**Background**

A drinks bottler stacks shrink-wrapped packs of bottles on pallets at the end of its filling lines. People do this now, and they can't keep up with the lines. The bottler wants a palletizing robot arm with its vacuum gripper and whatever it stands on. It will run the machines itself, two shifts a day in a fenced cell, and its own fitters will repair them.

**Goals**

- Carry 170 kg at the tool flange, gripper included, out to 3.14 m from the turning axis. Up to 130 kg of that is packs.
- Keep the packs level throughout.
- Load 1,200 × 1,000 mm pallets standing on the floor on any side: pack tops 0.4 to 2.0 m high, pack centres 1.8 to 2.6 m from the axis.
- Swing at 70°/s, move the arm's joints at 82°/s and turn the gripper at 200°/s.
- Set packs down within 5 mm.
- Hold the arm and the packs if power or air fails.
- If the controller fails, stop the swing and the arm's joints at the ends of their travel, fully loaded and at full speed, with damage only to small spare parts.
- Let fitters change any motor on site with a hoist and hand tools, and restart without teaching the pallet patterns again.

**Constraints**

- 200 machines a year.
- Floor space 1,200 mm square, on concrete; total mass at most 2,000 kg.
- Splashed surroundings: IP54.
- Supply: 380 V three-phase, 35 kVA; compressed air at 6 bar.
- Tool flange to ISO 9409-1-160-6-M10, so that other grippers fit.
- The maker is a machine builder. Its lathes turn nothing over 250 mm across, and it can't grind gear teeth after hardening.

## Design

**Keeping the packs level**

The packs only need to move in space and turn about a vertical axis, so four driven axes are enough. A six-axis arm could hold them level with wrist motors, but those would add weight at the worst place and work all day against the gripper's overhang. I use parallelograms instead. A plate at the elbow keeps its attitude through a rear link with levers of 460 mm. A rod with levers of 300 mm passes that attitude on to the wrist.

The third motor could sit on the turret and work the forearm through a crank and another rod. That would take about 90 kg off the elbow, or 90 × 9.81 × 1.25 = 1,100 N m off the shoulder. It would also crowd the shoulder and add pivots to grease. I put the drive on the elbow plate, where the rear link also takes its reaction, and accept a larger shoulder reducer.

The links are 1,250 and 1,350 mm. With the shoulder 320 mm ahead of the turning axis and the wrist's 225 mm, they reach 3.14 m. The cups hang 430 mm below the wrist pivot. For a pack top at 2.0 m, 2.6 m out, an arm bolted to the floor would need 2,700 mm between shoulder and wrist pivot, and the links give 2,600. So the arm stands on an 800 mm pedestal, welded from square tube, with its base pad milled flat after welding.

**What each joint must hold**

Because the plate and wrist never tilt, everything beyond the elbow loads the shoulder at 1.25 m only. That is about 500 kg with the load: 500 × 9.81 × 1.25 = 6,100 N m, and about 7,000 with the arm's own weight. The forearm joint holds about 3,240 N m. With all axes speeding up I estimate 12,000 and 6,400 N m, and 6,300 on the swing.

| Joint | Reducer, rated / peak | Motor's rated torque at the joint | Speed available |
|---|---|---|---|
| Swing | 3,920 / 9,800 N m | 36 × 160.7 × 0.8 = 4,630 N m | 75°/s |
| Shoulder | 7,000 / 17,500 N m | 72 × 142 × 0.8 = 8,180 N m | 85°/s |
| Forearm | 4,900 / 12,250 N m | 43 × 144 × 0.8 = 4,950 N m | 83°/s |
| Gripper | 412 / 1,030 N m | 7 × 81 × 0.8 = 450 N m | 222°/s |

The motors exceed their rated torque only while speeding up or braking. A spring or gas balancer would relieve the shoulder, but it is one more thing for the fitters to watch, so I leave it out. All reducers are bought cycloidal units with their main bearings inside.

The rear link is heavily loaded. At the shoulder's rear limit its leverage falls to 460 × sin 25° = 194 mm. I size for 7,900 N m on the forearm joint, which pulls 41 kN, and the wrist's overhang adds 5: 46 kN. A run into the rear stop may give 70. The link is bowed by 155 mm to clear shoulder and elbow. On its 104 × 44 mm section, 70 kN gives 15 MPa of pull and 137 of bending, somewhat more with the corners rounded. Ductile iron yields at 320. At work, 46 kN gives 100 MPa in all, for which the fatigue life has still to be worked out. Its 50 mm pins stand out 38 mm from the lever to the eye's middle: 70,000 × 38 / 12,270 = 217 MPa, which asks for tempered 42CrMo4. All four pivots of link and rod, and the wrist's, use the same pair of 32010 taper bearings, so the stores hold one kind for five pivots.

**Iron near the shoulder, aluminium beyond**

Every kilogram at or past the elbow costs the shoulder 12 N m. The forearm, upper rod and wrist housing are therefore A356 aluminium. The turret, rear post, lower arm, elbow plate and link are ductile iron for strength, and the base is grey iron. Welded arms would need many shaped plates and stress relief. At 200 a year patterns are justified, so these are sand castings mostly with 1.5° of draft and 3 mm of stock on machined faces. The two arms are hollow with 12 mm walls.

**Cables through the swing axis**

The swing reducer is hollow, and its motor stands beside the axis. A 31-tooth pinion drives a 151-tooth wheel round a fixed tube of 76 mm bore, which keeps the cables out of the oil. At the reducer's peak the teeth carry 9,800 / 33 / 0.189 = 1,570 N. Since we can't grind hardened teeth, both gears are hobbed last, in steel that arrives tempered. The wheel is too large for our lathes, so it is cut from plate and bored on the mill.

The cables are clamped below and above the tube and twist 180° either way over 0.58 m. That is 310° a metre, and the leads allow 360. The arm harness enters the lower arm on the shoulder axis, where it only twists, and leaves beside the elbow. A conduit follows the upper rod to a junction box on the wrist. Air and signals cross the gripper's axis in a bought rotary feed-through.

**Holding the packs**

Twenty cups of 100 mm effective bore at 0.6 bar of vacuum hold 20 × 7,854 × 0.06 = 9,400 N. The gripper weighs 23 kg, which leaves 147 for packs. At full acceleration they ask 147 × (9.81 + 9.3) + 147 × 7.2 / 0.5 = 4,930 N. The 9,400 N count on every cup sealing on the film, which must be tried on the bottler's packs. A check valve in the ejector keeps the vacuum for a while if the air fails. The suction valve is open without current, so the ejector goes on sucking if only the power fails.

**Stopping a runaway**

Rubber blocks at the shoulder and elbow would push back with a steeply rising force. I use aluminium tubes that fold at a nearly level force and are then replaced, each on one screw. The large ones take 75 kN × 38 mm = 2,850 J. With the motors' torque cut, I estimate 2,100 J from the shoulder and 2,820 when the two arms fold together. The forearm's lighter tubes take about 1,300 J against 720.

A fixed stop would cost the swing part of its full turn. So a dog under the turret tips a bar against one of two polyurethane blocks.

**Building and repair**

The pedestal comes first. The swing reducer joins base and turret, and the two go on together. Post, swing motor, shoulder reducer and lower arm follow, then the elbow with the forearm, the rear link, the wrist, the upper rod, the gripper and the covers. Each motor comes off with four screws and takes its gear with it. An 8 mm gauge pin through reamed holes across each large joint finds the encoder's zero again, and a 6 mm pin does so at the flange. With a shoulder or elbow motor off, its brake is off too, so the arm must first be slung and propped.

**Against the brief**

- Load and reach: met on torque, with 3.14 m and 147 kg left for packs. The shoulder reducer holds almost its full rating at full reach. I estimate its mean over a cycle at 5,500 N m; its life on two shifts is to be tested.
- Level packs: met in geometry, by equal levers and by a link and rod as long as their arms. The bowed link stretches under load and tips the packs a little; how far has to be worked out before release.
- Pallets: met. At 0.4 m high the cups' centre works from 1.58 to 2.95 m, and at 2.0 m high from 1.14 to 2.94. The swing covers a full turn.
- Speeds: met, with 75, 85, 83 and 222°/s for the 70, 82, 82 and 200 asked.
- 5 mm placing: to be tested. Play in the swing's gears adds only 0.1 mm at full reach.
- Power failure: met for the arm. The shoulder brake gives 100 × 142 = 14,200 N m and the forearm's 60 × 144 = 8,640, against loads of 7,000 and 3,240. A suction valve that closed would leave the packs hanging on the vacuum behind the check valve. This one stays open, so they are held as at work while the air lasts; if the compressor stops too, it ends as an air failure does.
- Air failure: missed for the packs. The ejector's check valve holds them only until enough air has leaked in past the film, and they could then fall on a fitter who goes in. So the ejector must go on sucking, from an air receiver behind a check valve of its own. Its size has to be worked out from a test of that leakage and from the air that the ejector uses. The receiver still runs empty in time, so nobody may go in until the packs are down.
- Runaway: missed on the swing. Such a hit yields the skin at two roots in the turret, which must then be checked for cracks. These roots need more iron and larger radii, to be worked out for that blow, at some cost in weight. The fold's tube has only 1 % in hand and the swing's blocks 2 %, so both need a trial. At the shoulder and forearm it holds only if the safety circuit cuts the drives: a shoulder motor that goes on pushing at its peak, 69 A against 32 rated, adds 8,180 × 69 / 32 × 0.038 / 0.242 = 2,770 J, more than the tube has left. So that circuit has its own monitor, which reads the encoders of the three large joints even with the controller dead. It cuts the drives when a joint or the fold nears its end too fast, or when an encoder falls silent. At full speed it cuts 10° before the end, where normal braking has begun at 16° or more. That leaves 10 / 164 = 0.06 s for the cut when the two arms fold together, which belongs in the same trial. The circuit drops the brakes too, but until they grip, the arm's weight goes on speeding it up. Over the whole 10° that adds up to 7,000 × 0.175 = 1,220 J at the shoulder, where the tube has 750 left, and (4,200 + 3,040) × 0.087 = 630 J in the fold, where it has 30. So the trial must also show that the brakes grip soon enough; if they don't, these tubes must take more. The gripper's turn relies on the controller.
- Motor change: to be tested with fitters.
- Floor space: met, 1,040 mm square over the feet, of 1,200. The hold of their sixteen M20 anchors in the concrete is still to be calculated.
- Mass: met by estimate, 1,780 kg of 2,000. The stronger turret and the air receiver must fit into the 220 left.
- IP54: to be tested. The base has no gasket under it, and water can stand in its milled pad, so that joint needs sealant.
- Supply: met, with a cap on power. If all axes reached full speed while still accelerating, the three large motors would have to give (7.7 + 17.2 + 9.2) / 0.8 = 43 kW for a moment. So the controller lowers the acceleration to keep the four drives within 30 kW from the mains. Behind line chokes, at a power factor of 0.9, that is 33 kVA. Raising the full load at full reach and speed takes (10.0 + 4.6) / 0.8 = 18 kW, or 20 with the losses in motors and drives, so the speeds are still reached. I estimate that the cap costs 0.2 s each time all axes speed up together. The ejector is made for 6 bar.
- Tool flange: met, with six M10 on a 160 mm circle, a 100 mm recess and a 10 mm dowel hole.
- Volume and machines: met. Sand castings suit 200 a year, the largest turned piece starts from 220 mm bar, of 250 allowed, and no teeth are ground.

The swing reducer's main bearing is the other tight spot: an estimated 23,700 N m of tilting moment, of 24,500 allowed. With 3 % in hand, it must be worked out again from the final weights, the heavier turret's included, before release.

The model that follows doesn't yet have the stronger turret or the air receiver with its check valve. Both must be in before we release the robot for building. The drive monitor and the cap on power belong to the controller's cabinet, and must be set before the first start.

design.py (build123d, millimetres) builds the pieces and their assembly, and ends with product, the parts list, where each made piece names the folder of its shop programs. Its other words: bodies: what moves as one, the first standing still; joins: how the copies of a body hold; joints: a tree, each at 0 in the pose drawn; stops: copies that meet at the end of a range; loops: pins that close a linkage; couples: gears, screws, belts and cables; followers: pushed along until they touch; cables: drawn only; order: each copy with the way it comes from, and how far; show: about six seconds of the product at work; stands: false if it is held, hung or bolted down; mounted: what a wall, door or bench holds; pushed: stays until it is moved on; yearly: how many are made in a year; spec: the ratings, loads, sizes and flows of such a product; drives: what moves each axis; tools: tool points with their payload; tolerances: datums, sizes and fits that matter, by piece. Part 1 of 5:

FILE: design.py
"""Four-axis palletizing robot, 170 kg at 3.14 m, on a welded pedestal, with a vacuum gripper for bottle packs."""

import math
from bisect import bisect
from collections import namedtuple
from functools import cache

from build123d import *


# ---------------------------------------------------------------- skeleton
# Links are drawn from the side: x forward or along the link, y up or across, z along the joint axes toward the motors.
PEDESTAL_H, BASE_H = 800, 290  # the base with the J1 reducer on it
SHOULDER = (320, 390)  # J2 from the J1 axis and the turret's underside
ARM_L, FOREARM_L, WRIST_L = 1250, 1350, 225
LINK_LEVER, LINK_LEVER_DEG = 460, 152  # both levers of the rear link
ROD_LEVER, ROD_LEVER_DEG = 300, 40  # both levers of the upper rod
LINK_Z, ROD_Z = 122, 146  # middle planes of the link and the rod
J1_DEG, J2_DEG, J3_DEG = -12, 75, -37
J1_RANGE, J2_RANGE, J3_RANGE = (-180, 180), (2, 127), (-90, 15)
FOLD_LIMIT = 147  # the most that J2 less J3 may be

# ---------------------------------------------------------------- common sizes
DRAFT, STOCK, LEAD, SLIP = 1.5, 3, 1, 0.04  # casting draft, machining stock, lead-in chamfer, play of a slip fit
TIGHT, PILOT_PLAY = 0.05, 0.1  # interference of bearing seats and pins; play of the drives' pilots
DEEP_STOCK, BLEND = 5.8, 5  # stock at the parting on faces that have draft; radius of the castings' inside corners
PITCH = {3: 0.5, 4: 0.7, 5: 0.8, 6: 1, 8: 1.25, 10: 1.5, 12: 1.75, 16: 2, 20: 2.5}
CLEAR = {3: 3.4, 4: 4.5, 5: 5.5, 6: 6.6, 8: 9, 10: 11, 12: 13.5, 16: 17.5, 20: 22}
HEAD = {3: 5.5, 4: 7, 5: 8.5, 6: 10, 8: 13, 10: 16, 12: 18, 16: 24, 20: 30}
DRILL_POINT, JIG_POINT = 140, 118  # of the mill's carbide drills, and of the twist drills that go through a jig
GASKET_T, GASKET_SET = 1.5, 1.2  # the flat gaskets, free and squeezed by a fifth
HARNESS_D, CONDUIT_D = 40, 32  # bores of 32.5 and 25.5, which their leads fill to 56 and 54 %
EARTH_WASHER = (6.4, 11, 0.7)  # DIN 6798 A

# ---------------------------------------------------------------- bought drives
Motor = namedtuple("Motor", "square flange pcd screw spigot shaft shaft_l key stator brake cap_d cap_l end_screw ring")
J1_MOTOR = Motor(180, 20, 200, 12, 114.3, 35, 79, (10, 8, 56), 205, 75, 110, 55, 8, (120, 3))  # 7.5 kW, 36 N m at 2000 rpm
J2_MOTOR = Motor(200, 20, 215, 12, 180, 42, 79, (12, 8, 56), 300, 75, 110, 55, 8, (185, 3))  # 15 kW, 72 N m at 2000 rpm
J3_MOTOR = J1_MOTOR._replace(stator=240)  # 9 kW, 43 N m at 2000 rpm
J4_MOTOR = Motor(130, 14, 145, 8, 110, 22, 55, (6, 6, 36), 135, 55, 84, 45, 6, (115, 2))  # 2.2 kW, 7 N m at 3000 rpm
SHAFT_SHOULDER = 6
# A reducer's z runs from its flange's seat toward the motor; its carrier's face lies at -reach.
Reducer = namedtuple("Reducer", "outer flange pilot pilot_l pcd screw screws reach carrier hub_pcd hub_screw hub_screws bore gears input_d motor_at ring hub_ring ratio")
J1_REDUCER = Reducer(485, 35, 410, 28, 450, 12, 24, 70, 360, 280, 16, 12, 100, (38, 56), 146, 168, (418, 3), (103, 2), 33)
J2_REDUCER = Reducer(395, 45, 335, 30, 370, 12, 16, 80, 290, 220, 16, 12, 60, (22, 44), 40, 135, (340, 3), (70, 3), 142)
J3_REDUCER = Reducer(334, 35, 280, 30, 310, 12, 16, 65, 240, 180, 16, 12, 60, (22, 44), 40, 135, (284, 3), (70, 3), 144)
J4_REDUCER = Reducer(165, 18, 124, 16, 146, 8, 8, 38, 100, 70, 10, 6, 30, (10, 22), 22, 105, (127, 2), (40, 2), 81)
PILOT_DEPTH = 6  # of the recesses that centre the carriers
CASE_DOWEL_DEG, HUB_DOWEL_DEG, REDUCER_DOWEL, J4_DOWEL = 45, 120, (10, 20), (6, 16)  # one dowel clocks each case and each carrier
# Each of these dowels sits tight in the reducer, and enters a slot that points at the axis: the pilot alone centres, and the slot's flanks alone clock.
SLOT_TRAVEL, SLOT_LEAD = 2, 0.4  # how much longer than wide a slot is, and its lead-in
PORT_D, PORT_RING = 10, (12, 2)  # the lubricant's way through a large carrier, from its face to the discs and main bearings
# To find an encoder's zero again, the axis is jogged until a gauge pin slides through two reamed holes across the joint; J1's line up at -90, and J4's at 0.
# J3 comes first: with the forearm level, the lower arm is free over its whole range.
GAUGE_D, J2_ZERO_DEG, J3_ZERO_DEG = 8, 90, 0

# ---------------------------------------------------------------- J1 gearing
# Both gears are hobbed last, on their ground bores, in steel that comes quenched and tempered, so no quench warps them.
# At J1's greatest torque their flanks get 560 of the 700 MPa that they bear, and their roots 140.
MODULE, PINION_TEETH, WHEEL_TEETH, BACKLASH = 2.5, 31, 151, 0.1
GEAR_CENTRES, J1_MOTOR_DEG = MODULE * (PINION_TEETH + WHEEL_TEETH) / 2, 260  # the motor comes out past the rear link: 92 up, 45 outward, and up
WHEEL_Z, WHEEL_W, WHEEL_BORE, WHEEL_PCD, WHEEL_WINDOW, WHEEL_WINDOW_PCD = 87, 24, 120, 144, 80, 256
PINION_L, PINION_W, PINION_HUB, WASHER_D, WASHER_T = 78, 30, 52, 46, 6
CENTRE_BEARING, CENTRE_BEARING_Z, END_FLOAT = (110, 140, 16), (18, 124), 0.5  # 6822-2RS, greased for life: tight on the gear, sliding in both seats
TUBE_D, TUBE_BORE, TUBE_TOP, TUBE_FLANGE, TUBE_FLANGE_T, TUBE_PCD = 90, 76, 166, 132, 10, 118
TUBE_SEAL = (TUBE_D, 115, 12)
RISER_D, RISER_BORE, RISER_H, RISER_FLANGE, RISER_PCD = 116, 84, 145, (144, 8), 130
CABLE_PLATE_T, CABLE_PLATE_PCD, BUNG_T, BUNG_SET = 4, 100, 6, 5
LEAD_ROW, HARNESS_ROW = -18, 15  # the two lines on which a cable clamp parts
TUBE_WAYS = [(-9, LEAD_ROW, 14), (-25, LEAD_ROW, 7), (10, LEAD_ROW, 16), (26, LEAD_ROW, 7), (0, HARNESS_ROW, HARNESS_D)]  # x, y and diameter: power and encoder of J1 and J2, and the arm harness
CLAMP_WASHER = (6.4, 12, 1.6)  # ISO 7089
CLAMP_L, CLAMP_GAP, CLAMP_SQUEEZE, CLAMP_BOLT_X, CLAMP_SEAT = 30, 1, 0.06, 36, 29  # the ways are that share under the cables' sizes

# ---------------------------------------------------------------- pivots
PIN_BEARING, PIN_SEAL = (50, 80, 20, 15.5), (60, 80, 8)  # 32010: bore, outside, width, cup width; the seals' lips look outward, and let old grease out
ELBOW_BEARING, ELBOW_SEAL = (110, 170, 38, 29), (130, 170, 12)  # 32022
ELBOW_SHOULDER, ELBOW_CORE = 156, 146  # bored and as cast: the shoulder backs the cups alone, and leaves cones, cages and the grease's way free
EYE_R, EYE_W, EYE_SHOULDER, SPACER_L, SPACER_COLLAR = 58, 70, 72, 12, 70.5
SPACER_NOSE, CAGE_ROOM = 57, 4  # the 32010's abutment sizes: its cage stands out past the cone's small face, between this nose and the eye's shoulder
FITTING_STOCK = 0.45  # on each face of a turned spacer: a pair of these bearings asks for up to 0.64 more than the shoulder's width
LEVER_T, PIN_HEAD, PIN_HEAD_T, PIN_CAP_T, PIN_CAP_PILOT = 36, 70, 6, 12, 3
LEVER_GAP = SPACER_L * 1.5 + PIN_BEARING[2]  # from an eye's middle to its lever

# ---------------------------------------------------------------- end stops
# Fully loaded and at full speed, J1 brings 2880 J, J2 2100 forward and 1750 backward, and J3 720; J2 and J3 folding against each other bring 2820.
STOP_SPARE = 1  # degrees past each end of a range
# J1's buffer of 95 Shore A takes 2950 J when it is squeezed by 60 %, and then presses with 215 kN.
BUFFER, BUFFER_FLOOR = (56, 80, 65), 10  # width, height and thickness; what the screw clamps
# The arm's stops are aluminium tubes that fold up at a level force, and are renewed after a strike. In their stroke of 38, those of J2 and the fold
# take 2850 J at 75 kN (95 at the peaks), and J3's light ones 1310 J at 35 kN.
CRUSH_L, (CRUSH_D, CRUSH_WALL), (LIGHT_CRUSH_D, LIGHT_CRUSH_WALL) = 64, (50, 3.2), (32, 2.2)
# J2 and J3: a dog cast on the link crushes the tube against a cast abutment, whose face is radial. J2 comes to rest by -6 and 134 degrees, and the links are free to -8 and 137.
# d, radius: the tube's diameter, and the distance to its axis; width: the abutment's; dog_deg: from the link's axis;
# half_deg: from the dog's middle to that face as they meet; root: the z that the abutments stand on; gauge_r: to the gauge hole in the dog
Stop = namedtuple("Stop", "limits d radius width dog_deg half_deg root gauge_r")
J2_STOP, J3_STOP = Stop(J2_RANGE, CRUSH_D, 242, 56, 0, 26, 146, 225), Stop(J3_RANGE, LIGHT_CRUSH_D, 203, 46, 24, 28, 170, 199)
ABUTMENT_DEG, ABUTMENT_BLEND, LOBE_R, DOG_GAP = 30, 8, 60, 4  # the arc that an abutment tapers along, its root's radius, and that of the cheek's lobe under it
# The fold: a lug on the forearm's far side carries a tube, which lands on a pad on the lower arm's front.
FOLD_SEAT, FOLD_LUG, FOLD_RIB = (350, 28, -122), (68, 92), 36  # the tube's foot on the forearm; the lug's width and length; the ribs that back lug and pad
BUFFER_WASHER = (8.4, 16, 1.6)  # ISO 7089
# J1: a dog under the turret tips a bar in the base over against one of two buffers, so that the axis keeps its full turn.
J1_STOP_R, SWING_BAR, SWING_PIVOT_Z, SWING_DEG, SWING_BUFFER_AT = 284, (56, 28, 212), 62, 17, 130  # the bar's side, and its lengths below and above the pivot
J1_DOG_H, J1_GAUGE_Z, STOP_HOUSING = 56, 252, (356, 336, 204)  # the housing's width, far face and height
PIVOT_SCREW = (20, 90, 16, 22)  # ISO 7379: the shoulder and the thread, each with its length

# ---------------------------------------------------------------- pedestal
PEDESTAL_W, TOP_T = 900, 25
BASE_PAD, BASE_PAD_X, BASE_PAD_DEPTH = (710, 690, 20), -40, 1  # milled flat after welding
LEG, LEG_WALL, RAIL, RAIL_WALL, STRETCHER_Z = 160, 8, 120, 6, 325
FOOT, FOOT_T, ANCHOR_D, GUSSET, GUSSET_T = 300, 20, 24, (60, 160), 12
LEG_AT, LEG_L, RAIL_L = (PEDESTAL_W - LEG) / 2, PEDESTAL_H - TOP_T - FOOT_T, PEDESTAL_W - 2 * LEG

# ---------------------------------------------------------------- base (z up)
BASE_W, BASE_FLANGE, BASE_R, BASE_WALL, BASE_CEILING = 600, 32, 240, 18, 188
BASE_SEAT = BASE_H - J1_REDUCER.reach
BASE_EAVES, DOG_WAY_R, DRAIN_Z = 221, 322, 203  # the top falls to its edge and sheds water, also where the J1 dog passes through the connector box
REAR_X, REAR_W, REAR_H = -385, 250, 275  # connector box
SIDE_Y, SIDE_W, SIDE_H = -306, 256, 136  # battery box
CONNECTOR_PLATE, CONNECTOR_Z, BATTERY_COVER, BATTERY_Z = (200, 220, 4), 135, (230, 112, 2), 64
POWER_SOCKET, SIGNAL_SOCKET, SOCKET_AT, AIR_AT, EARTH_AT = (36, 112), (36, 86), ((42, 0), (-22, 13)), (-22, -66), (-66, -40)
SOCKET_DEPTH, INLET_L = 22, 24  # behind the connector plate's face
BRACKET, BRACKET_X, CLAMP_Z, BRACKET_SCREWS = (RISER_D, 152, 6), -258, 104, [(-40, 80), (40, 80)]  # holds the cables behind the sockets
BOARD, BOARD_PITCH, STANDOFF_L, CELL_Y = (120, 50, 1.6), (110, 40), 8, -6.5
BOARD_PLUGS = [(24 * k - 35, 17) for k in range(4)]  # pin 1 of each encoder's plug

# ---------------------------------------------------------------- turret and post
TURRET_R, TURRET_H, TURRET_WALL, TURRET_FLOOR, TURRET_CEILING, TURRET_PARTING = 246, 160, 20, 34, 128, 160
TURRET_CORNER_R, TURRET_CORNERS_X, GEAR_COVER_Z = 168, (-84, 130), 335
DECK, DECK_KERB = J1_REDUCER.motor_at, (52, 60)  # beyond that x and z, under the rear abutment, the deck stays as cast
CHEEK_R, CHEEK_Z, J2_SEAT = 238, (J2_STOP.root, 184), 140
STOP_RIB_Z = 214
# Two ribs stand under the shoulder. J1's torque twists the cheek between the gear room and the cup, so the rear one, which ties the two, is broad.
FRONT_RIB_X, REAR_RIB_X, REAR_RIB_W, REAR_RIB_Z, REAR_RIB_EDGE = SHOULDER[0] + 25, SHOULDER[0] - 115, 100, 240, 24
REAR_RIB_BLEND, CHEEK_BLEND, CUP_BLEND = 18, 16, 12  # root radii: that rib on the cheek, both on the gear room, and the cup on both
J2_MOTOR_Z = J2_SEAT + J2_REDUCER.motor_at
OIL_LEVEL, BREATHER_AT = 104, (-10, 104)  # the level plug's lower edge, two thirds up the wheel's teeth; the breather stands near the axis, where the oil isn't flung
GEAR_COVER, GEAR_COVER_AT = (330, 115, 6), (35, 72)
GEAR_COVER_PITCH = (51, 45.5)  # oil stands behind the cover, so its screws are close enough to keep the gasket squeezed between them
POST_X, POST_Z, POST_WALL, POST_PARTING, POST_BLEND = (-170, -28), (40, 126), 20, 78, 14  # the hollow column at its foot
POST_FOOT_X, POST_FOOT_Z, POST_FOOT_T = (-224, DECK_KERB[0] - 1), (-70, 210), 60

# ---------------------------------------------------------------- lower arm: rows of x, y0, y1, z0, z1 and edge radius
ARM_MID, ARM_WALL, FOOT_R, HEAD_R = -122, 12, 214, 186
ARM_ROWS = [(0, -FOOT_R, FOOT_R, -165, 45, 32), (130, -206, 176, -168, 45, 32), (280, -186, 112, -176, 43, 32), (430, -167, 88, -188, 33, 31), (620, -152, 86, -205, -2, 30),
            (830, -138, 96, -219, -52, 29), (1000, -140, 130, -224, -82, 28), (1130, -168, 172, -224, -88, 28), (ARM_L, -HEAD_R, HEAD_R, -224, -88, 28)]
ARM_WINDOWS, ARM_WINDOW = [(520, -38), (850, -26)], (112, 86, 16)
FOOT_FACE = J2_SEAT - J2_REDUCER.reach
FOOT_WALL, FOOT_OPENING, FOOT_RIM, FOOT_COVER = 38, 284, -172, (330, 6)
HEAD_Z, HEAD_BOSS, ELBOW_BEARING_Z, ELBOW_COVER = (-232, -80), 108, (-168, -132), (212, 3)
ARM_OUTLET, FITTING_BORE, FITTING_PITCH = (ARM_L + 72, -122), 52, 80
ARM_LUG = (ARM_L - 150, 178, 56)  # lifting lug behind the elbow
LIFTING_EYE = (ARM_LUG[0], 202)

# ---------------------------------------------------------------- elbow plate
PLATE_R, PLATE_Z, PLATE_PARTING, J3_SEAT = 212, (J3_STOP.root, 206), 194, 135
J3_MOTOR_Z = J3_SEAT + J3_REDUCER.motor_at
SPLITTER, SPLITTER_R, SPLITTER_DEG = (76, 170, 70), 212, -17
PLATE_EARTH = (108, 36)

# ---------------------------------------------------------------- forearm
FOREARM_WALL, HUB_R, TIP_R, TIP_Z = 12, 160, 66, 60
FOREARM_ROWS = [(x, y0, y1, -z, z, edge) for x, y0, y1, z, edge in [
    (0, -HUB_R, HUB_R, 68, 20), (130, -136, 164, 68, 24), (290, -84, 158, 68, 28), (600, -46, 126, 64, 30), (940, -54, 90, 58, 28), (1220, -64, 69, 54, 22), (FOREARM_L, -TIP_R, TIP_R, 54, 18)]]
HUB_FACE = J3_SEAT - J3_REDUCER.reach
HUB_WALL, HUB_DISH, HUB_INLET_Z = 32, 128, 48
FOREARM_WINDOW, FOREARM_PORTS = (500, 62, 76, 36), [(250, 40), (720, 32), (1130, 6)]  # ports on the far side
SHAFT_FLANGE, SHAFT_FLANGE_T, LOCKNUT = 216, 20, (110, 145, 19)

# ---------------------------------------------------------------- wrist
EAR_R, WRIST_CHEEK, EAR_FACE, BARREL_R, J4_SEAT, WRIST_FRONT = 62, (76, 100), ROD_Z - LEVER_GAP, 88, -135, 362
J4_MOTOR_Y = J4_SEAT + J4_REDUCER.motor_at
NECK_RIB_X, NECK_RIB_Z, NECK_SWEEP = 304, 44, (223, 88, -75)  # the neck under the rod's lug: the rear and inner faces of its rib, and the hollow at its foot
WRIST_WEB = [(100, -58, 12), (195, -70, 12), (195, -50, 12), (150, -50, 12)]  # ties both cheeks to the barrel's rear
WRIST_FLANGE, WRIST_FLANGE_T, WRIST_PCD, WRIST_SHAFT_END = 98, 10, 80, -85
BOX_OUTLINE, BOX_H, BOX_WALL, BOX_PLATE_T = ((325, 85, 25), (450, 100, 40), (470, 215, 45), (325, 235, 25)), 82, 6, 8
BOX_SEAT_D, BOX_SEAT_DEPTH = 13, 2  # spot faces under the box's screws
BOX_SOCKETS, BOX_GLAND, BOX_OUTLET, OUTLET_D = [(358, 165), (452, 205)], (400, 44), (420, 130), 44
TERMINALS, TERMINALS_AT, BOX_EARTH = (70, 24, 42), (405, 198), (366, 122)
GROMMET_WAYS = [(-10, -3, 10), (0, 10, 7), (12, 6, 6), (4, -9, 10)]  # J4 power, its encoder, the valve lead and the tool hose
TOOL_D, TOOL_T, TOOL_NECK, TOOL_NECK_L, TOOL_PILOT, TOOL_RECESS, TOOL_PCD = 200, 24, 130, 22, 100, 8, 160  # ISO 9409-1-160-6-M10: rim 200 h8, recess 100 H7, dowel 10 H7
TOOL_Y = J4_SEAT - J4_REDUCER.reach + PILOT_DEPTH - TOOL_NECK_L - TOOL_T
# The tool's air and signals cross J4 in a rotary feed-through under the flange; a strap from the wrist's front keeps its ring from turning
SWIVEL_H, SWIVEL_RING, SWIVEL_RING_Z, SWIVEL_OUTLET_Z = 45, (190, 240), (-25, -4), -36
STRAP_X, STRAP_W, STRAP_T, STRAP_TONGUE, STRAP_SCREWS_Y, LINE_CLAMPS_Y = WRIST_FRONT - 2, 48, 6, 16, (30, 70), (-50, -150)
LINE_CLAMP, LINES = (STRAP_W, 20, 16), [(14, 6, -32), (-14, 10, -50)]  # valve lead and tool hose: place across the strap, diameter, and the angle of the rotor's outlet
LINE_X = STRAP_X + STRAP_T + LINE_CLAMP[2] / 2

# ---------------------------------------------------------------- gripper (z up from its plate's top)
GRIP_PLATE, GRIP_PLATE_X, GRIP_BORE = (420, 300, 12), 50, 90
PROFILE, PROFILE_L, PROFILE_Y = 40, 680, 130
MANIFOLD, MANIFOLD_PITCH, MANIFOLD_BORE_Z, MANIFOLD_PORT = (30, 450, 60), 140, -39, 18
MANIFOLD_X = [MANIFOLD_PITCH * k for k in range(-2, 3)]
CUP_Y, CUP_D, CUP_BORE, CUP_L = (-195, -65, 65, 195), 125, 100, 60  # the bore is that of the bellows' narrowest fold
EJECTOR, EJECTOR_X, EJECTOR_FOOT = (84, 110, 56), 215, (150, 8)  # it swings round outside the feed-through's block
RAIL_WASHER = (9, 28, 3)  # ISO 7094: it spans the rail's slot


# ================================================================ helpers
def polar(radius, degrees, centre=(0, 0)):
    return centre[0] + radius * math.cos(math.radians(degrees)), centre[1] + radius * math.sin(math.radians(degrees))


def circle(pcd, count, start=0, centre=(0, 0)):
    """The points of a bolt circle."""
    return [polar(pcd / 2, start + 360 * k / count, centre) for k in range(count)]


def grid(across, up, centre=(0, 0)):
    """The four corners of a rectangle of holes."""
    return [(centre[0] + i * across / 2, centre[1] + j * up / 2) for i, j in ((-1, -1), (1, -1), (1, 1), (-1, 1))]


def face_at(axis, at):
    """The plane at that coordinate which looks along axis; its x is the piece's x, or its y on the ends."""
    normal = Vector(*[(1 if axis[0] == "+" else -1) * (axis[1] == name) for name in "XYZ"])
    return Plane(Vector(*[at * (axis[1] == name) for name in "XYZ"]), x_dir=(0, normal.X, 0) if axis[1] == "X" else (1, 0, 0), z_dir=normal)


def behind(points):
    """Points of the side view as a face that looks along -Z has them."""
    return [(x, -y) for x, y in points]


def belt(*wheels):
    """The outline of a belt laid anticlockwise round wheels (x, y, r); a negative r makes a hollow."""
    turns = [math.degrees(math.atan2(b[1] - a[1], b[0] - a[0]) - math.acos((a[2] - b[2]) / math.dist(a[:2], b[:2]))) for a, b in zip(wheels, wheels[1:] + wheels[:1])]
    edges = []
    for k, (wheel, after) in enumerate(zip(wheels, wheels[1:] + wheels[:1])):
        sweep = (turns[k] - turns[k - 1]) % 360 - 360 * (wheel[2] < 0)
        arc = [polar(wheel[2], turns[k - 1] + sweep * share, wheel) for share in (0, 0.5, 1)]
        edges += [Edge.make_three_point_arc(*arc), Edge.make_line(arc[2], polar(after[2], turns[k], after))]
    return Face(Wire(edges))


def disc(x, y, r):
    return Face(Wire.make_circle(r, Plane((x, y, 0))))


def panel(x, y, width, height, r):
    return belt(*[(*corner, r) for corner in grid(width - 2 * r, height - 2 * r, (x, y))])


def drafted(outline, start, end, edge=0, draft=DRAFT):
    """A cast pad: the outline at z = start, drawn with draft to z = end, where its edge is rounded."""
    with BuildPart(mode=Mode.PRIVATE) as pad:
        extrude(Pos(0, 0, start) * (outline if end > start else -outline), abs(end - start), taper=draft)
        if edge:
            fillet(pad.faces().sort_by(Axis.Z)[-1 if end > start else 0].edges(), edge)
    return pad.part


def slab(outline, low, parting, high, edge):
    """A cast plate with draft both ways from its parting."""
    return drafted(outline, parting, high, min(edge, high - parting - 2)).fuse(drafted(outline, parting, low, min(edge, parting - low - 2)))


def blend_in(casting, solid, radius=BLEND):
    """Adds a solid to the casting that is being built, and rounds the inside corner all round it."""
    add(solid)
    fillet(casting.edges(Select.NEW), radius)


def turned(*corners):
    """A body of revolution about z from corners (r, z), or (r, z, chamfer); a negative chamfer is a fillet."""
    with BuildPart(mode=Mode.PRIVATE) as part:
        with BuildSketch(Plane.XZ) as half:
            with BuildLine():
                Polyline(*[corner[:2] for corner in corners], close=True)
            make_face()
            for r, z, size in (corner for corner in corners if len(corner) > 2):
                (chamfer if size > 0 else fillet)(half.vertices().sort_by_distance((r, z))[0], abs(size))
        revolve(axis=Axis.Z)
    return part.part


def cored(d, low, parting, high):
    """A cast hole, narrowest at the parting."""
    lean = math.tan(math.radians(2))
    return turned((0, low), (d / 2 + lean * (parting - low), low), (d / 2, parting), (d / 2 + lean * (high - parting), high), (0, high))


# A machined feature, sunk from a plane that looks out of the metal. kind: face (a round boss or a spot face), seat (bored, with a lead-in),
# bore, slot, drill, ream, tap. over: metal above the plane; rough: the hole that is there before; deep: a tap drill's depth; tip: the drill's point.
Cut = namedtuple("Cut", "kind plane points d depth over rough pitch deep tip", defaults=(0, 0, 0, 0, 0, DRILL_POINT))


def faced(plane, points, d, over=STOCK, rough=0):
    return Cut("face", plane, points, d, 0, over, rough)


def seat(plane, points, d, depth, rough=0):
    return Cut("seat", plane, points, d, depth, 0, rough)


def bored(plane, points, d, depth, rough=0):
    return Cut("bore", plane, points, d, depth, 0, rough)


def drilled(plane, points, d, depth, over=0):
    return Cut("drill", plane, points, d, depth, over)


def reamed(plane, points, d, depth, spare=0):
    return Cut("ream", plane, points, d, depth, deep=depth + spare)


def tapped(plane, points, d, depth, pitch=0, deep=0):
    pitch = pitch or PITCH[d]
    return Cut("tap", plane, points, d, depth, 0, 0, pitch, deep or depth + math.ceil(2.5 * pitch))


def core_size(cut):
    """The drill that goes before a tap or a reamer."""
    return round(cut.d - (cut.pitch or 0.2) + 0.001, 1)


def cutter(cut):
    """The room that one of the cut's holes takes."""
    r, top = cut.d / 2, cut.over + 0.5
    if cut.kind in ("face", "bore"):
        return turned((0, top), (r, top), (r, -cut.depth), (0, -cut.depth))
    if cut.kind == "seat":
        return turned((0, top), (r + LEAD + top, top), (r, -LEAD), (r, -cut.depth), (0, -cut.depth))
    if cut.kind == "slot":
        with BuildPart(mode=Mode.PRIVATE) as slot:
            with BuildSketch(Plane.XY.offset(-SLOT_LEAD)) as outline:
                SlotCenterToCenter(SLOT_TRAVEL, cut.d)
            extrude(amount=SLOT_LEAD - cut.depth)
            extrude(outline.sketch, SLOT_LEAD + top, taper=-45)
        return slot.part
    stepped = cut.deep > cut.depth
    core, deep = (core_size(cut) / 2, cut.deep) if stepped else (r, cut.depth)
    steps = [(r, -cut.depth), (core, -cut.depth)] if stepped else []
    return turned((0, top), (r, top), *steps, (core, -deep), (0, -deep - core / math.tan(math.radians(cut.tip / 2))))


def machine(cuts):
    """Takes the named cuts out of the part that is being built."""
    for cut in cuts.values():
        tool = cutter(cut)
        add([cut.plane * Pos(*point) * tool for point in cut.points], mode=Mode.SUBTRACT)


def places(frame, cut, lift=0):
    """Where the screws or pins of a cut stand, lifted by what lies under their heads."""
    return [frame * cut.plane.location * Pos(*point, lift) for point in cut.points]


def section(x, y0, y1, z0, z1, edge, mid):
    """An arm's outline across X: y0 to y1 wide at the parting mid, with draft up to z1 and down to z0, and rounded corners."""
    lean = math.tan(math.radians(DRAFT))
    with BuildSketch(mode=Mode.PRIVATE) as outline:
        up, down = lean * (z1 - mid), lean * (mid - z0)
        Polygon((y1, mid), (y1 - up, z1), (y0 + up, z1), (y0, mid), (y0 + down, z0), (y1 - down, z0), align=None)
        fillet([corner for corner in outline.vertices() if abs(corner.Y - mid) > 1], edge)
    return Plane.YZ.offset(x) * outline.face()


def eased(rows, count=16):
    """Rows at even steps, on curves that pass through the given ones without overshoot and leave both ends level."""
    rates = [[(v - u) / (b[0] - a[0]) for u, v in zip(a, b)] for a, b in zip(rows, rows[1:])]
    level = [1] + [0] * (len(rows[0]) - 1)
    slopes = [level, *([2 * p * q / (p + q) if p * q > 0 else 0 for p, q in zip(a, b)] for a, b in zip(rates, rates[1:])), level]
    out = []
    for i in range(count):
        x = rows[-1][0] * i / (count - 1)
        k = min(bisect([row[0] for row in rows], x), len(rows) - 1) - 1
        h = rows[k + 1][0] - rows[k][0]
        t = (x - rows[k][0]) / h
        out.append([(1 + 2 * t) * (1 - t) ** 2 * a + t * (1 - t) ** 2 * h * p + t * t * (3 - 2 * t) * b + t * t * (t - 1) * h * q for a, b, p, q in zip(rows[k], rows[k + 1], slopes[k], slopes[k + 1])])
    return out


def body(rows, mid, wall=0):
    """An arm lofted through its rows from one axis to the other, and closed by a half drum about each; with wall, the room inside it."""
    sections = [section(x, y0 + wall, y1 - wall, z0 + wall, z1 - wall, edge - wall, mid) for x, y0, y1, z0, z1, edge in eased(rows)]
    with BuildPart(mode=Mode.PRIVATE) as arm:
        loft(sections)
        for end, x, keep in ((sections[0], 0, Keep.BOTTOM), (sections[-1], rows[-1][0], Keep.TOP)):
            revolve(end.split(Plane.XZ, keep), Axis((x, 0, 0), (0, 0, 1)), 180)
    return arm.part


def gear_outline(teeth):
    """An involute spur gear of 20 degrees, with a tooth on +x."""
    pitch_r = MODULE * teeth / 2
    base_r, root_r, tip_r = pitch_r * math.cos(math.radians(20)), pitch_r - 1.25 * MODULE, pitch_r + MODULE
    involute = lambda r: math.tan(math.acos(min(base_r / r, 1))) - math.acos(min(base_r / r, 1))
    half = lambda r: math.degrees((math.pi * MODULE / 2 - BACKLASH) / (2 * pitch_r) + involute(pitch_r) - involute(r))
    edges = []
    for k in range(teeth):
        flanks = [[polar(r, 360 * k / teeth + side * half(r)) for r in (root_r, pitch_r, tip_r)] for side in (-1, 1)]
        edges += [Edge.make_three_point_arc(*flanks[0]), Edge.make_line(flanks[0][2], flanks[1][2]), Edge.make_three_point_arc(*flanks[1][::-1]),
                  Edge.make_line(flanks[1][0], polar(root_r, 360 * (k + 1) / teeth - half(root_r)))]
    return Face(Wire(edges))


ORIGIN = [(0, 0)]
LINK_PIN, ROD_PIN = polar(LINK_LEVER, LINK_LEVER_DEG), polar(ROD_LEVER, ROD_LEVER_DEG)
J1_MOTOR_AT = polar(GEAR_CENTRES, J1_MOTOR_DEG)


def case_points(reducer, centre=(0, 0)):
    return circle(reducer.pcd, reducer.screws, 180 / reducer.screws, centre)


def hub_points(reducer):
    return circle(reducer.hub_pcd, reducer.hub_screws, 180 / reducer.hub_screws)


def dowel_size(reducer):
    return J4_DOWEL if reducer is J4_REDUCER else REDUCER_DOWEL


def case_dowel(reducer, centre=(0, 0)):
    return [polar(reducer.pcd / 2, CASE_DOWEL_DEG, centre)]


def hub_dowel(reducer):
    return [polar(reducer.hub_pcd / 2, HUB_DOWEL_DEG)]


def hub_port(reducer):
    """Between two of the carrier's screws: toward the base's front, or a link's rear."""
    return [(reducer.hub_pcd / 2 * (1 if reducer is J1_REDUCER else -1), 0)]


def dowel_cut(plane, points, reducer):
    d, length = dowel_size(reducer)
    return reamed(plane, points, d, length / 2 + 1)


def dowel_slot(plane, points, reducer, centre=(0, 0)):
    """Takes a reducer's dowel, and points at the pilot's centre."""
    (d, length), dowel, pilot = dowel_size(reducer), plane.from_local_coords(points[0]), plane.from_local_coords(centre)
    return Cut("slot", Plane(dowel, x_dir=dowel - pilot, z_dir=plane.z_dir), ORIGIN, d + PILOT_PLAY, length / 2 + 1)


def abutment_faces(stop):
    """The angle of each abutment's face, and the way round the axis in which it is struck."""
    return [(end + stop.dog_deg + way * (STOP_SPARE + stop.half_deg), way) for end, way in zip(stop.limits, (-1, 1))]


def abutments(stop, parting, top):
    """Two buttresses, which slope from their faces back into the casting's rim. At a tube's peak force, their roots get at most 245 MPa on J2 and 150 on J3; the iron yields at 320."""
    inner, width, height, corner = stop.radius - stop.d / 2 - 3, stop.width, stop.d + 2 * ABUTMENT_BLEND, 6
    low, tail = stop.root - height, polar(inner + width // 3 + 1, ABUTMENT_DEG)
    wheels = [(inner + corner + 0.5, corner, corner), (inner + width - corner, corner, corner), (inner + width - 45, width - 12, 34), (*tail, width // 3), (0, 0, -inner)]
    buttresses = []
    for turn, way in abutment_faces(stop):
        with BuildPart(mode=Mode.PRIVATE) as buttress:
            add(slab(belt(*[(x, way * y, r) for x, y, r in wheels[::way]]), low, parting, top, 3))
            split(bisect_by=Plane((stop.radius, way * 22, low), z_dir=(0, way * (height - ABUTMENT_BLEND - 2), 4 - tail[1])), keep=Keep.BOTTOM)
        buttresses.append(Rot(0, 0, turn) * buttress.part)
    return buttresses


def buffer_seats(stop, parting):
    """The planes that the two tubes stand on; they lean with the abutments' draft."""
    z, lean = stop.root - ABUTMENT_BLEND - 3 - stop.d / 2, math.tan(math.radians(DRAFT))
    return [Rot(0, 0, turn) * Plane((stop.radius, way * lean * (parting - z), z), x_dir=(1, 0, 0), z_dir=(0, -way, -lean)).location for turn, way in abutment_faces(stop)]


def stop_cuts(seats, frame=Pos()):
    return {f"buffer screw {k}": tapped(Plane(frame * place), ORIGIN, 8, 18) for k, place in enumerate(seats, 1)}


def dog(stop, start, parting, nose):
    """A wedge cast on a link, whose flanks cover the tubes through their stroke; nose: how far it runs on outward, as a rib."""
    corner = 10
    offset = CRUSH_L + corner - (parting - start) * math.tan(math.radians(DRAFT))
    flank = [polar(offset, stop.half_deg - 90, polar(stop.radius + way * (stop.d / 2 + 2) - 2, stop.half_deg)) for way in (1, -1)]
    wheels = [(x, -y) for x, y in flank[::-1]] + [(flank[0][0] + nose, 0)] + flank
    return Rot(0, 0, stop.dog_deg) * drafted(belt(*[(*point, corner) for point in wheels]), start, stop.root - DOG_GAP, 3)


def gauge_point(stop, degrees=0, centre=(0, 0)):
    """Where the gauge pin enters the dog's top, with the link at that angle."""
    return [polar(stop.gauge_r, stop.dog_deg + degrees, centre)]


def motor_pad_r(motor):
    return 0.7 * motor.square


def motor_cuts(plane, centre, motor, depth, rough):
    return {"motor spigot": seat(plane, [centre], motor.spigot, depth, rough), "motor screws": tapped(plane, circle(motor.pcd, 4, 45, centre), motor.screw, motor.screw + 11)}


def grease_cut(plane, points, wall):
    """For a gear room's nipple: M10 x 1."""
    return tapped(plane, points, 10, 12, pitch=1, deep=wall + 4)


def plug_cut(plane, points, wall):
    """For a gear room's plug: M16 x 1.5."""
    return tapped(plane, points, 16, 14, pitch=1.5, deep=wall + 4)


def grease_ports(plane, centre, radius):
    """A level gear room is filled to three quarters with its outlet, above the motor, open for the air; the drain lies below the motor."""
    return {f"grease {name}": plug_cut(plane, [polar(radius, turn, centre)], 35) for name, turn in (("outlet", 90), ("drain", 270))}


def pivot_grease_cut(centre, radius, degrees):
    """For a nipple M6 x 1 in an eye's rim, which feeds the room between the two bearings."""
    return tapped(Plane((*polar(radius, degrees, centre), 0), z_dir=(*polar(1, degrees), 0)), ORIGIN, 6, 9, deep=radius - EYE_SHOULDER / 2 + 1)


def lever_cuts(name, front, back, point):
    """Both faces and the bore of a lever's boss; the pin's head lies on its back."""
    side, other = ("+Z", "-Z") if front > back else ("-Z", "+Z")
    on = {"+Z": [point], "-Z": behind([point])}
    return {f"{name} face": faced(face_at(side, front), on[side], 2 * EYE_R), f"{name} bore": seat(face_at(side, front), on[side], PIN_BEARING[0], LEVER_T + 2),
            f"{name} head seat": faced(face_at(other, back), on[other], PIN_HEAD + 8, over=14)}


def eye_cuts(points, half, shoulder, d):
    """Eyes for two opposed tapered roller bearings with a seal outside each."""
    cuts = {}
    for name, side, on in (("near", "+Z", points), ("far", "-Z", behind(points))):
        plane = face_at(side, half if side == "+Z" else -half)
        cuts |= {f"{name} eye face": faced(plane, on, d, rough=EYE_SHOULDER - 10), f"{name} bearing seat": seat(plane, on, PIN_BEARING[1] - TIGHT, half - shoulder, EYE_SHOULDER - 10),
                 f"{name} shoulder": bored(plane.offset(shoulder - half), on, EYE_SHOULDER, shoulder + 1, EYE_SHOULDER - 10)}
    return cuts


# ================================================================ pedestal
BASE_BOLTS = grid(524, 380) + grid(460, 524)
BASE_DOWELS = [(-222, -222), (222, 222)]
PAD_FACE, FLOOR_EARTH = face_at("+Z", TOP_T - BASE_PAD_DEPTH), (-320, 70)
TOP_CUTS = {"base bolts": tapped(PAD_FACE, BASE_BOLTS, 20, TOP_T + 5), "dowels": reamed(PAD_FACE, BASE_DOWELS, 12, 14), "earth": tapped(PAD_FACE, [FLOOR_EARTH], 6, 11)}


def top_plate_blank():
    with BuildPart() as plate:
        with BuildSketch():
            RectangleRounded(PEDESTAL_W, PEDESTAL_W, 2 * LEG_WALL)
        extrude(amount=TOP_T)
    return plate.part


def make_top_plate():
    """It also closes the base from below."""
    with BuildPart() as plate:
        add(top_plate_blank())
        extrude(PAD_FACE * panel(BASE_PAD_X, 0, *BASE_PAD), BASE_PAD_DEPTH, mode=Mode.SUBTRACT)
        machine(TOP_CUTS)
    return plate.part


def square_tube(side, wall, length):
    """Hollow section along z, with a vent for welding in the middle of its +x wall."""
    with BuildPart() as tube:
        with BuildSketch():
            RectangleRounded(side, side, 2 * wall)
            RectangleRounded(side - 2 * wall, side - 2 * wall, wall, mode=Mode.SUBTRACT)
        extrude(amount=length / 2, both=True)
        machine({"vent": tube_vent(side, wall)})
    return tube.part


def tube_vent(side, wall):
    return drilled(face_at("+X", side / 2), ORIGIN, 8, wall + 2)


def make_leg():
    return square_tube(LEG, LEG_WALL, LEG_L)


def make_rail():
    return square_tube(RAIL, RAIL_WALL, RAIL_L)


def make_foot():
    with BuildPart() as foot:
        with BuildSketch():
            RectangleRounded(FOOT, FOOT, 15)
            with Locations(*grid(FOOT - 72, FOOT - 72)):  # M20 floor anchors
                Circle(ANCHOR_D / 2, mode=Mode.SUBTRACT)
        extrude(amount=FOOT_T)
    return foot.part


def make_gusset():
    with BuildPart() as gusset:
        with BuildSketch():
            Polygon((0, 0), (GUSSET[0], 0), (GUSSET[0], 25), (12, GUSSET[1]), (0, GUSSET[1]), align=None)
        extrude(amount=GUSSET_T)
    return gusset.part


# ================================================================ base
REAR_FACE, SIDE_FACE = face_at("-X", REAR_X).shift_origin((REAR_X, 0, CONNECTOR_Z)), face_at("-Y", SIDE_Y).shift_origin((0, SIDE_Y, BATTERY_Z))
REAR_WINDOW, SIDE_WINDOW, WINDOW_DEPTH = (156, 176, 12), (184, 68, 12), 26
BASE_NECK = TUBE_FLANGE + 12
CONNECTOR_SCREWS, BATTERY_SCREWS = grid(180, 200) + [(-90, 0), (90, 0)], grid(210, 92)
BRACKET_FACE = face_at("-X", BRACKET_X).shift_origin((BRACKET_X, 0, CLAMP_Z))
DRAIN_FACE = face_at("+X", BASE_R - 3).shift_origin((BASE_R - 3, 0, DRAIN_Z))
SWING_PIVOT, SWING_SLOT = Pos(0, J1_STOP_R, SWING_PIVOT_Z), SWING_BAR[0] + 2
SWING_SEATS = [SWING_PIVOT * Rot(0, way * SWING_DEG, 0) * Plane((way * (SWING_BAR[0] / 2 + BUFFER[2]), 0, SWING_BUFFER_AT), x_dir=(0, 1, 0), z_dir=(-way, 0, 0)).location for way in (-1, 1)]
PIVOT_FACE = face_at("+Y", STOP_HOUSING[1] - 3).shift_origin((0, STOP_HOUSING[1] - 3, SWING_PIVOT_Z))
BASE_CUTS = {
    "carrier screw seats": faced(face_at("-Z", BASE_CEILING + 2), hub_points(J1_REDUCER), 30, over=4),
    "dowels": reamed(face_at("-Z", 0), behind(BASE_DOWELS), 12, 18),
    "carrier recess": seat(face_at("+Z", BASE_SEAT + PILOT_DEPTH), ORIGIN, J1_REDUCER.carrier, PILOT_DEPTH, BASE_NECK),
    "carrier screws": drilled(face_at("+Z", BASE_SEAT), hub_points(J1_REDUCER), CLEAR[16], BASE_SEAT - BASE_CEILING + 2),
    "bolt seats": faced(face_at("+Z", BASE_FLANGE - 2), BASE_BOLTS, 40, over=4),
    "bolts": drilled(face_at("+Z", BASE_FLANGE - 2), BASE_BOLTS, CLEAR[20], BASE_FLANGE),
    "connector plate screws": tapped(REAR_FACE, CONNECTOR_SCREWS, 6, 10),
    "battery cover screws": tapped(SIDE_FACE, BATTERY_SCREWS, 6, 10),
    "bracket screws": tapped(BRACKET_FACE, BRACKET_SCREWS, 8, 17),
    "dowel slot": dowel_slot(face_at("+Z", BASE_SEAT), hub_dowel(J1_REDUCER), J1_REDUCER),
    "oil drain": plug_cut(DRAIN_FACE, ORIGIN, DRAIN_FACE.origin.X - J1_REDUCER.hub_pcd / 2)._replace(tip=JIG_POINT),
    "oil port": drilled(face_at("+Z", BASE_SEAT), hub_port(J1_REDUCER), PORT_D, BASE_SEAT - DRAIN_Z),
    "pivot seat": faced(PIVOT_FACE, ORIGIN, 38), "pivot hole": drilled(PIVOT_FACE, ORIGIN, PIVOT_SCREW[0] + 0.5, PIVOT_SCREW[1])._replace(tip=JIG_POINT),
    "pivot thread": tapped(PIVOT_FACE.offset(-PIVOT_SCREW[1]), ORIGIN, PIVOT_SCREW[2], PIVOT_SCREW[3] + 8),
    "gauge hole": reamed(REAR_FACE, [(0, J1_GAUGE_Z - CONNECTOR_Z)], GAUGE_D, -REAR_X - DOG_WAY_R), **stop_cuts(SWING_SEATS)}


def base_top(wall=0):
    """All that lies above the base's top, out to where the J1 dog passes; with wall."""
    floor, eaves, r = BASE_SEAT + PILOT_DEPTH - wall, BASE_EAVES - wall, DOG_WAY_R + wall
    return turned((0, floor), (J1_REDUCER.carrier / 2 + 8, floor), (BASE_R + 10, eaves), (r, eaves, -6), (r + 2, BASE_H), (0, BASE_H))


def base_room():
    """The hollow under the reducer's seat, in the two boxes and in the stop's housing."""
    with BuildPart() as room:
        add(drafted(panel(REAR_X + 78, 0, 120, REAR_W - 2 * BASE_WALL - 4, 14), -STOCK, J1_GAUGE_Z - 16, 10))
        split(bisect_by=BRACKET_FACE, keep=Keep.TOP)
        add(base_top(BASE_WALL), mode=Mode.SUBTRACT)
        add(drafted(disc(0, 0, BASE_R - BASE_WALL), -STOCK, BASE_CEILING, 16))
        add(drafted(panel(REAR_X + 116, 0, 200, REAR_W - 2 * BASE_WALL, 14), -STOCK, BASE_CEILING - 22, 10))
        add(drafted(panel(0, SIDE_Y + 96, SIDE_W - 2 * BASE_WALL, 160, 14), -STOCK, SIDE_H - BASE_WALL, 10))
        width, far, height = STOP_HOUSING
        for side in (-1, 1):  # behind the stop bar's slot, and under its buffers
            add(drafted(panel(side * (width / 2 - BASE_WALL - 60), J1_STOP_R - 115, 120, 140, 14), -STOCK, height - BASE_WALL - 2, 10))
            add(drafted(panel(side * (width / 2 - BASE_WALL - 42), far - BASE_WALL - 60, 80, 120, 14), -STOCK, 88, 10))
    return room.part


def swing_pocket():
    """The cored slot for the J1 stop bar and its buffers; above the pivot's outer cheek it is open to the far side, and a hole drains its foot."""
    side, below, _ = SWING_BAR
    ledge, back = SWING_BUFFER_AT - BUFFER[1] / 2 - 16, side / 2 + BUFFER[2]
    half = [polar(across, -SWING_DEG, polar(along, 90 - SWING_DEG)) for across, along in ((side / 2 + 26, ledge), (back, ledge), (back, 230))]
    half.insert(0, (side / 2 + 16, -below - 15))
    with BuildPart() as pocket:
        with BuildSketch(Plane.XZ) as outline:
            Polygon(*half, *[(-x, z) for x, z in half[::-1]], align=None)
            fillet(outline.vertices(), 8)
        extrude(amount=SWING_SLOT / 2, both=True)
        with BuildSketch(Plane.XZ):
            add(outline.sketch_local)
            Rectangle(STOP_HOUSING[0], 2 * ledge, mode=Mode.SUBTRACT)
            add(panel(0, -below - 5, 50, 20, 8))
        extrude(amount=-SWING_SLOT - 20)
    return pocket.part.moved(SWING_PIVOT)


def base_outside():
    width, far, height = STOP_HOUSING
    with BuildPart() as base:
        add(drafted(panel(0, 0, BASE_W, BASE_W, 60), -STOCK, BASE_FLANGE, 8))
        add(turned((0, 0), (BASE_R + 25, 0), (BASE_R + 25, BASE_FLANGE), (BASE_R, BASE_FLANGE, -14), (BASE_R - 5, BASE_H - 5), (0, BASE_H - 5)))
        blend_in(base, drafted(panel(REAR_X - DEEP_STOCK + 120, 0, 240, REAR_W, 22), -STOCK, REAR_H, 16, draft=1))  # connector box
        blend_in(base, drafted(panel(0, SIDE_Y - DEEP_STOCK + 90, SIDE_W, 180, 18), -STOCK, SIDE_H, 10))  # battery box
        blend_in(base, drafted(panel(0, far - 120, width, 240, 18), -STOCK, height, 10))  # housing of the J1 stop
        for turn in (225, 315):  # ribs to the near corners
            with BuildSketch(Plane.XY.offset(BASE_FLANGE - 4).rotated((0, 0, turn))):
                with Locations((BASE_R + 20, 0)):
                    SlotOverall(90, 22)
            with BuildSketch(Plane.XY.offset(150).rotated((0, 0, turn))):
                with Locations((BASE_R - 16, 0)):
                    SlotOverall(26, 14)
            loft()
            fillet(base.edges(Select.NEW), BLEND)
        add(base_top(), mode=Mode.SUBTRACT)
    return base.part


def base_neck():
    return drafted(disc(0, 0, BASE_NECK / 2 + 1), BASE_CEILING - 5, BASE_SEAT + 40)


def make_base():
    with BuildPart() as base:
        add(base_outside())
        add([base_room(), base_neck(), swing_pocket()], mode=Mode.SUBTRACT)
        for plane in (face_at("-Z", 0), REAR_FACE, SIDE_FACE):
            split(bisect_by=plane, keep=Keep.BOTTOM)
        for plane, window in ((REAR_FACE, REAR_WINDOW), (SIDE_FACE, SIDE_WINDOW)):
            extrude(plane * panel(0, 0, *window), -WINDOW_DEPTH, mode=Mode.SUBTRACT)
        machine(BASE_CUTS)
    return base.part


SWING_CUTS = {"pivot": drilled(face_at("+Y", SWING_BAR[0] / 2), ORIGIN, PIVOT_SCREW[0] + 0.5, SWING_BAR[0] + 1)}
BUFFER_CUTS = {"pocket": bored(face_at("+Z", BUFFER[2]), ORIGIN, 18, BUFFER[2] - BUFFER_FLOOR), "screw": drilled(face_at("+Z", BUFFER_FLOOR), ORIGIN, CLEAR[8], BUFFER_FLOOR + 1)}


def make_stop_bar():
    """Leans on one buffer or the other, as the J1 dog last left it."""
    side, below, above = SWING_BAR
    with BuildPart() as bar:
        with BuildSketch(Plane.XY.offset(-below)):
            Rectangle(side, side)
        extrude(amount=below + above)
        machine(SWING_CUTS)
    return bar.part


def make_buffer():
    """A block of polyurethane; its screw's head lies deeper than the block is ever squeezed."""
    with BuildPart() as buffer:
        Box(*BUFFER, align=(Align.CENTER, Align.CENTER, Align.MIN))
        machine(BUFFER_CUTS)
    return buffer.part


def crush_tube(d, wall):
    """A cup, screwed on by its floor; its mouth is thinned, so that the first fold starts there without a jolt."""
    r, hole = d / 2, CLEAR[8] / 2
    return turned((hole, 0), (r, 0, LEAD), (r, CRUSH_L - 12), (r - wall * 0.4, CRUSH_L), (r - wall, CRUSH_L), (r - wall, BUFFER_FLOOR), (hole, BUFFER_FLOOR))

def make_crush_tube():
    return crush_tube(CRUSH_D, CRUSH_WALL)


def make_light_crush_tube():
    return crush_tube(LIGHT_CRUSH_D, LIGHT_CRUSH_WALL)


def socket_points(size, centre):
    return grid(32, {POWER_SOCKET: 130, SIGNAL_SOCKET: 103}[size], centre)  # housings of size 24 B and 16 B


CONNECTOR_CUTS = {
    "socket screws": tapped(face_at("+Z", CONNECTOR_PLATE[2]), socket_points(POWER_SOCKET, SOCKET_AT[0]) + socket_points(SIGNAL_SOCKET, SOCKET_AT[1]), 4, 6),
    "earth screw": tapped(face_at("+Z", CONNECTOR_PLATE[2]), [EARTH_AT], 6, 7)}


def cover(size, screws, *openings):
    """A flat cover with rounded corners and holes for M6."""
    with BuildPart() as sheet:
        with BuildSketch():
            RectangleRounded(*size[:2], 8)
            with Locations(*screws):
                Circle(CLEAR[6] / 2, mode=Mode.SUBTRACT)
            for opening in openings:
                add(opening, mode=Mode.SUBTRACT)
        extrude(amount=size[2])
    return sheet.part


def connector_plate_blank():
    return cover(CONNECTOR_PLATE, CONNECTOR_SCREWS, panel(*SOCKET_AT[0], *POWER_SOCKET, 3), panel(*SOCKET_AT[1], *SIGNAL_SOCKET, 3), disc(*AIR_AT, 8.25))


def make_connector_plate():
    with BuildPart() as plate:
        add(connector_plate_blank())
        machine(CONNECTOR_CUTS)
    return plate.part


def make_connector_gasket():
    return cover((*CONNECTOR_PLATE[:2], GASKET_T), CONNECTOR_SCREWS, panel(0, 0, *REAR_WINDOW))


def make_battery_gasket():
    return cover((*BATTERY_COVER[:2], GASKET_T), BATTERY_SCREWS, panel(0, 0, *SIDE_WINDOW))


def make_battery_cover():
    return cover(BATTERY_COVER, BATTERY_SCREWS, *[disc(*point, 2.1) for point in grid(*BOARD_PITCH)])


def make_battery_board():
    """One 3.6 V lithium cell keeps the four encoders' turn counts, each through its own diode."""
    with BuildPart() as board:
        with BuildSketch():
            Rectangle(*BOARD[:2])
            with Locations(*grid(*BOARD_PITCH)):
                Circle(1.6, mode=Mode.SUBTRACT)
            with Locations((-23.25, CELL_Y + 6), (23.25, CELL_Y - 6)):  # pegs of the AA holder
                Circle(1.3, mode=Mode.SUBTRACT)
        extrude(amount=BOARD[2])
    return board.part


# ================================================================ J1 gearing
TUBE_CUTS = {"screws": drilled(face_at("-Z", -TUBE_FLANGE_T), circle(TUBE_PCD, 6), CLEAR[6], TUBE_FLANGE_T + 1)}
WHEEL_CUTS = {"bore": seat(face_at("-Z", 0), ORIGIN, WHEEL_BORE, WHEEL_W + 0.5, WHEEL_BORE - 4), "screws": drilled(face_at("+Z", WHEEL_W), circle(WHEEL_PCD, 6), CLEAR[8], WHEEL_W + 1)}


def cable_tube_blank():
    top, pilot = TUBE_TOP + J1_REDUCER.reach, (J1_REDUCER.bore - SLIP) / 2
    return turned((TUBE_BORE / 2, -TUBE_FLANGE_T, 2), (TUBE_FLANGE / 2, -TUBE_FLANGE_T, LEAD), (TUBE_FLANGE / 2, 0), (pilot, 0), (pilot, 10, LEAD), (TUBE_D / 2, 10), (TUBE_D / 2, top, 2), (TUBE_BORE / 2, top, 2))


def make_cable_tube():
    """Hangs from the J1 carrier by its flange and keeps the harness out of the oil."""
    with BuildPart() as tube:
        add(cable_tube_blank())
        machine(TUBE_CUTS)
    return tube.part


def wheel_plate(outline, stock=0):
    """With its bore rough, that stock on each face, and six windows that lighten it and let the oil through."""
    with BuildPart() as plate:
        with BuildSketch(Plane.XY.offset(-stock)):
            add(outline)
            Circle(WHEEL_CUTS["bore"].rough / 2, mode=Mode.SUBTRACT)
            with PolarLocations(WHEEL_WINDOW_PCD / 2, 6, 30):
                Circle(WHEEL_WINDOW / 2, mode=Mode.SUBTRACT)
        extrude(amount=WHEEL_W + 2 * stock)
    return plate.part


def make_centre_wheel():
    with BuildPart() as wheel:
        add(wheel_plate(gear_outline(WHEEL_TEETH)))
        machine(WHEEL_CUTS)
    return wheel.part


def keyway_reach(motor):
    """From the axis to the floor of the hub's keyway, DIN 6885."""
    return motor.shaft / 2 + motor.key[1] * 0.4 + 0.1


def pinion_blank():
    tip, bore = MODULE * (PINION_TEETH + 2) / 2, J1_MOTOR.shaft / 2
    return turned((bore, 0, 0.5), (tip, 0), (tip, PINION_W), (PINION_HUB / 2, PINION_W), (PINION_HUB / 2, PINION_L, LEAD), (bore, PINION_L, 0.5))


def make_pinion():
    with BuildPart() as pinion:
        add(pinion_blank())
        extrude(disc(0, 0, PINION_HUB) - gear_outline(PINION_TEETH), PINION_W, mode=Mode.SUBTRACT)
        Box(keyway_reach(J1_MOTOR), J1_MOTOR.key[0], PINION_L, align=(Align.MIN, Align.CENTER, Align.MIN), mode=Mode.SUBTRACT)
    return pinion.part


def ring(bore, outer, length, edge=0.5):
    return turned((bore / 2, 0, edge), (outer / 2, 0, edge), (outer / 2, length, edge), (bore / 2, length, edge))


def make_pinion_washer():
    return ring(CLEAR[8], WASHER_D, WASHER_T)


# ================================================================ turret
UNDERSIDE, DECK_FACE = face_at("-Y", 0), face_at("+Y", DECK)
GEAR_COVER_SCREWS = [(i * GEAR_COVER_PITCH[0], j * GEAR_COVER_PITCH[1]) for j in (-1, 0, 1) for i in (range(-3, 4) if j else (3, -3))]
GEAR_WINDOW, CABLE_PLATE_SCREWS, RISER_SCREWS = (272, 56, 16), circle(CABLE_PLATE_PCD, 4), circle(RISER_PCD, 4, 45)
POST_SCREWS = behind([(-100, 4), (-100, -44), *[(-198, z) for z in (-44, 4, 52, 104, 184)], (-158, 184), (32, 104), (2, 104)])  # on the deck
POST_DOWELS = behind([(-150, -44), (-178, 150)])
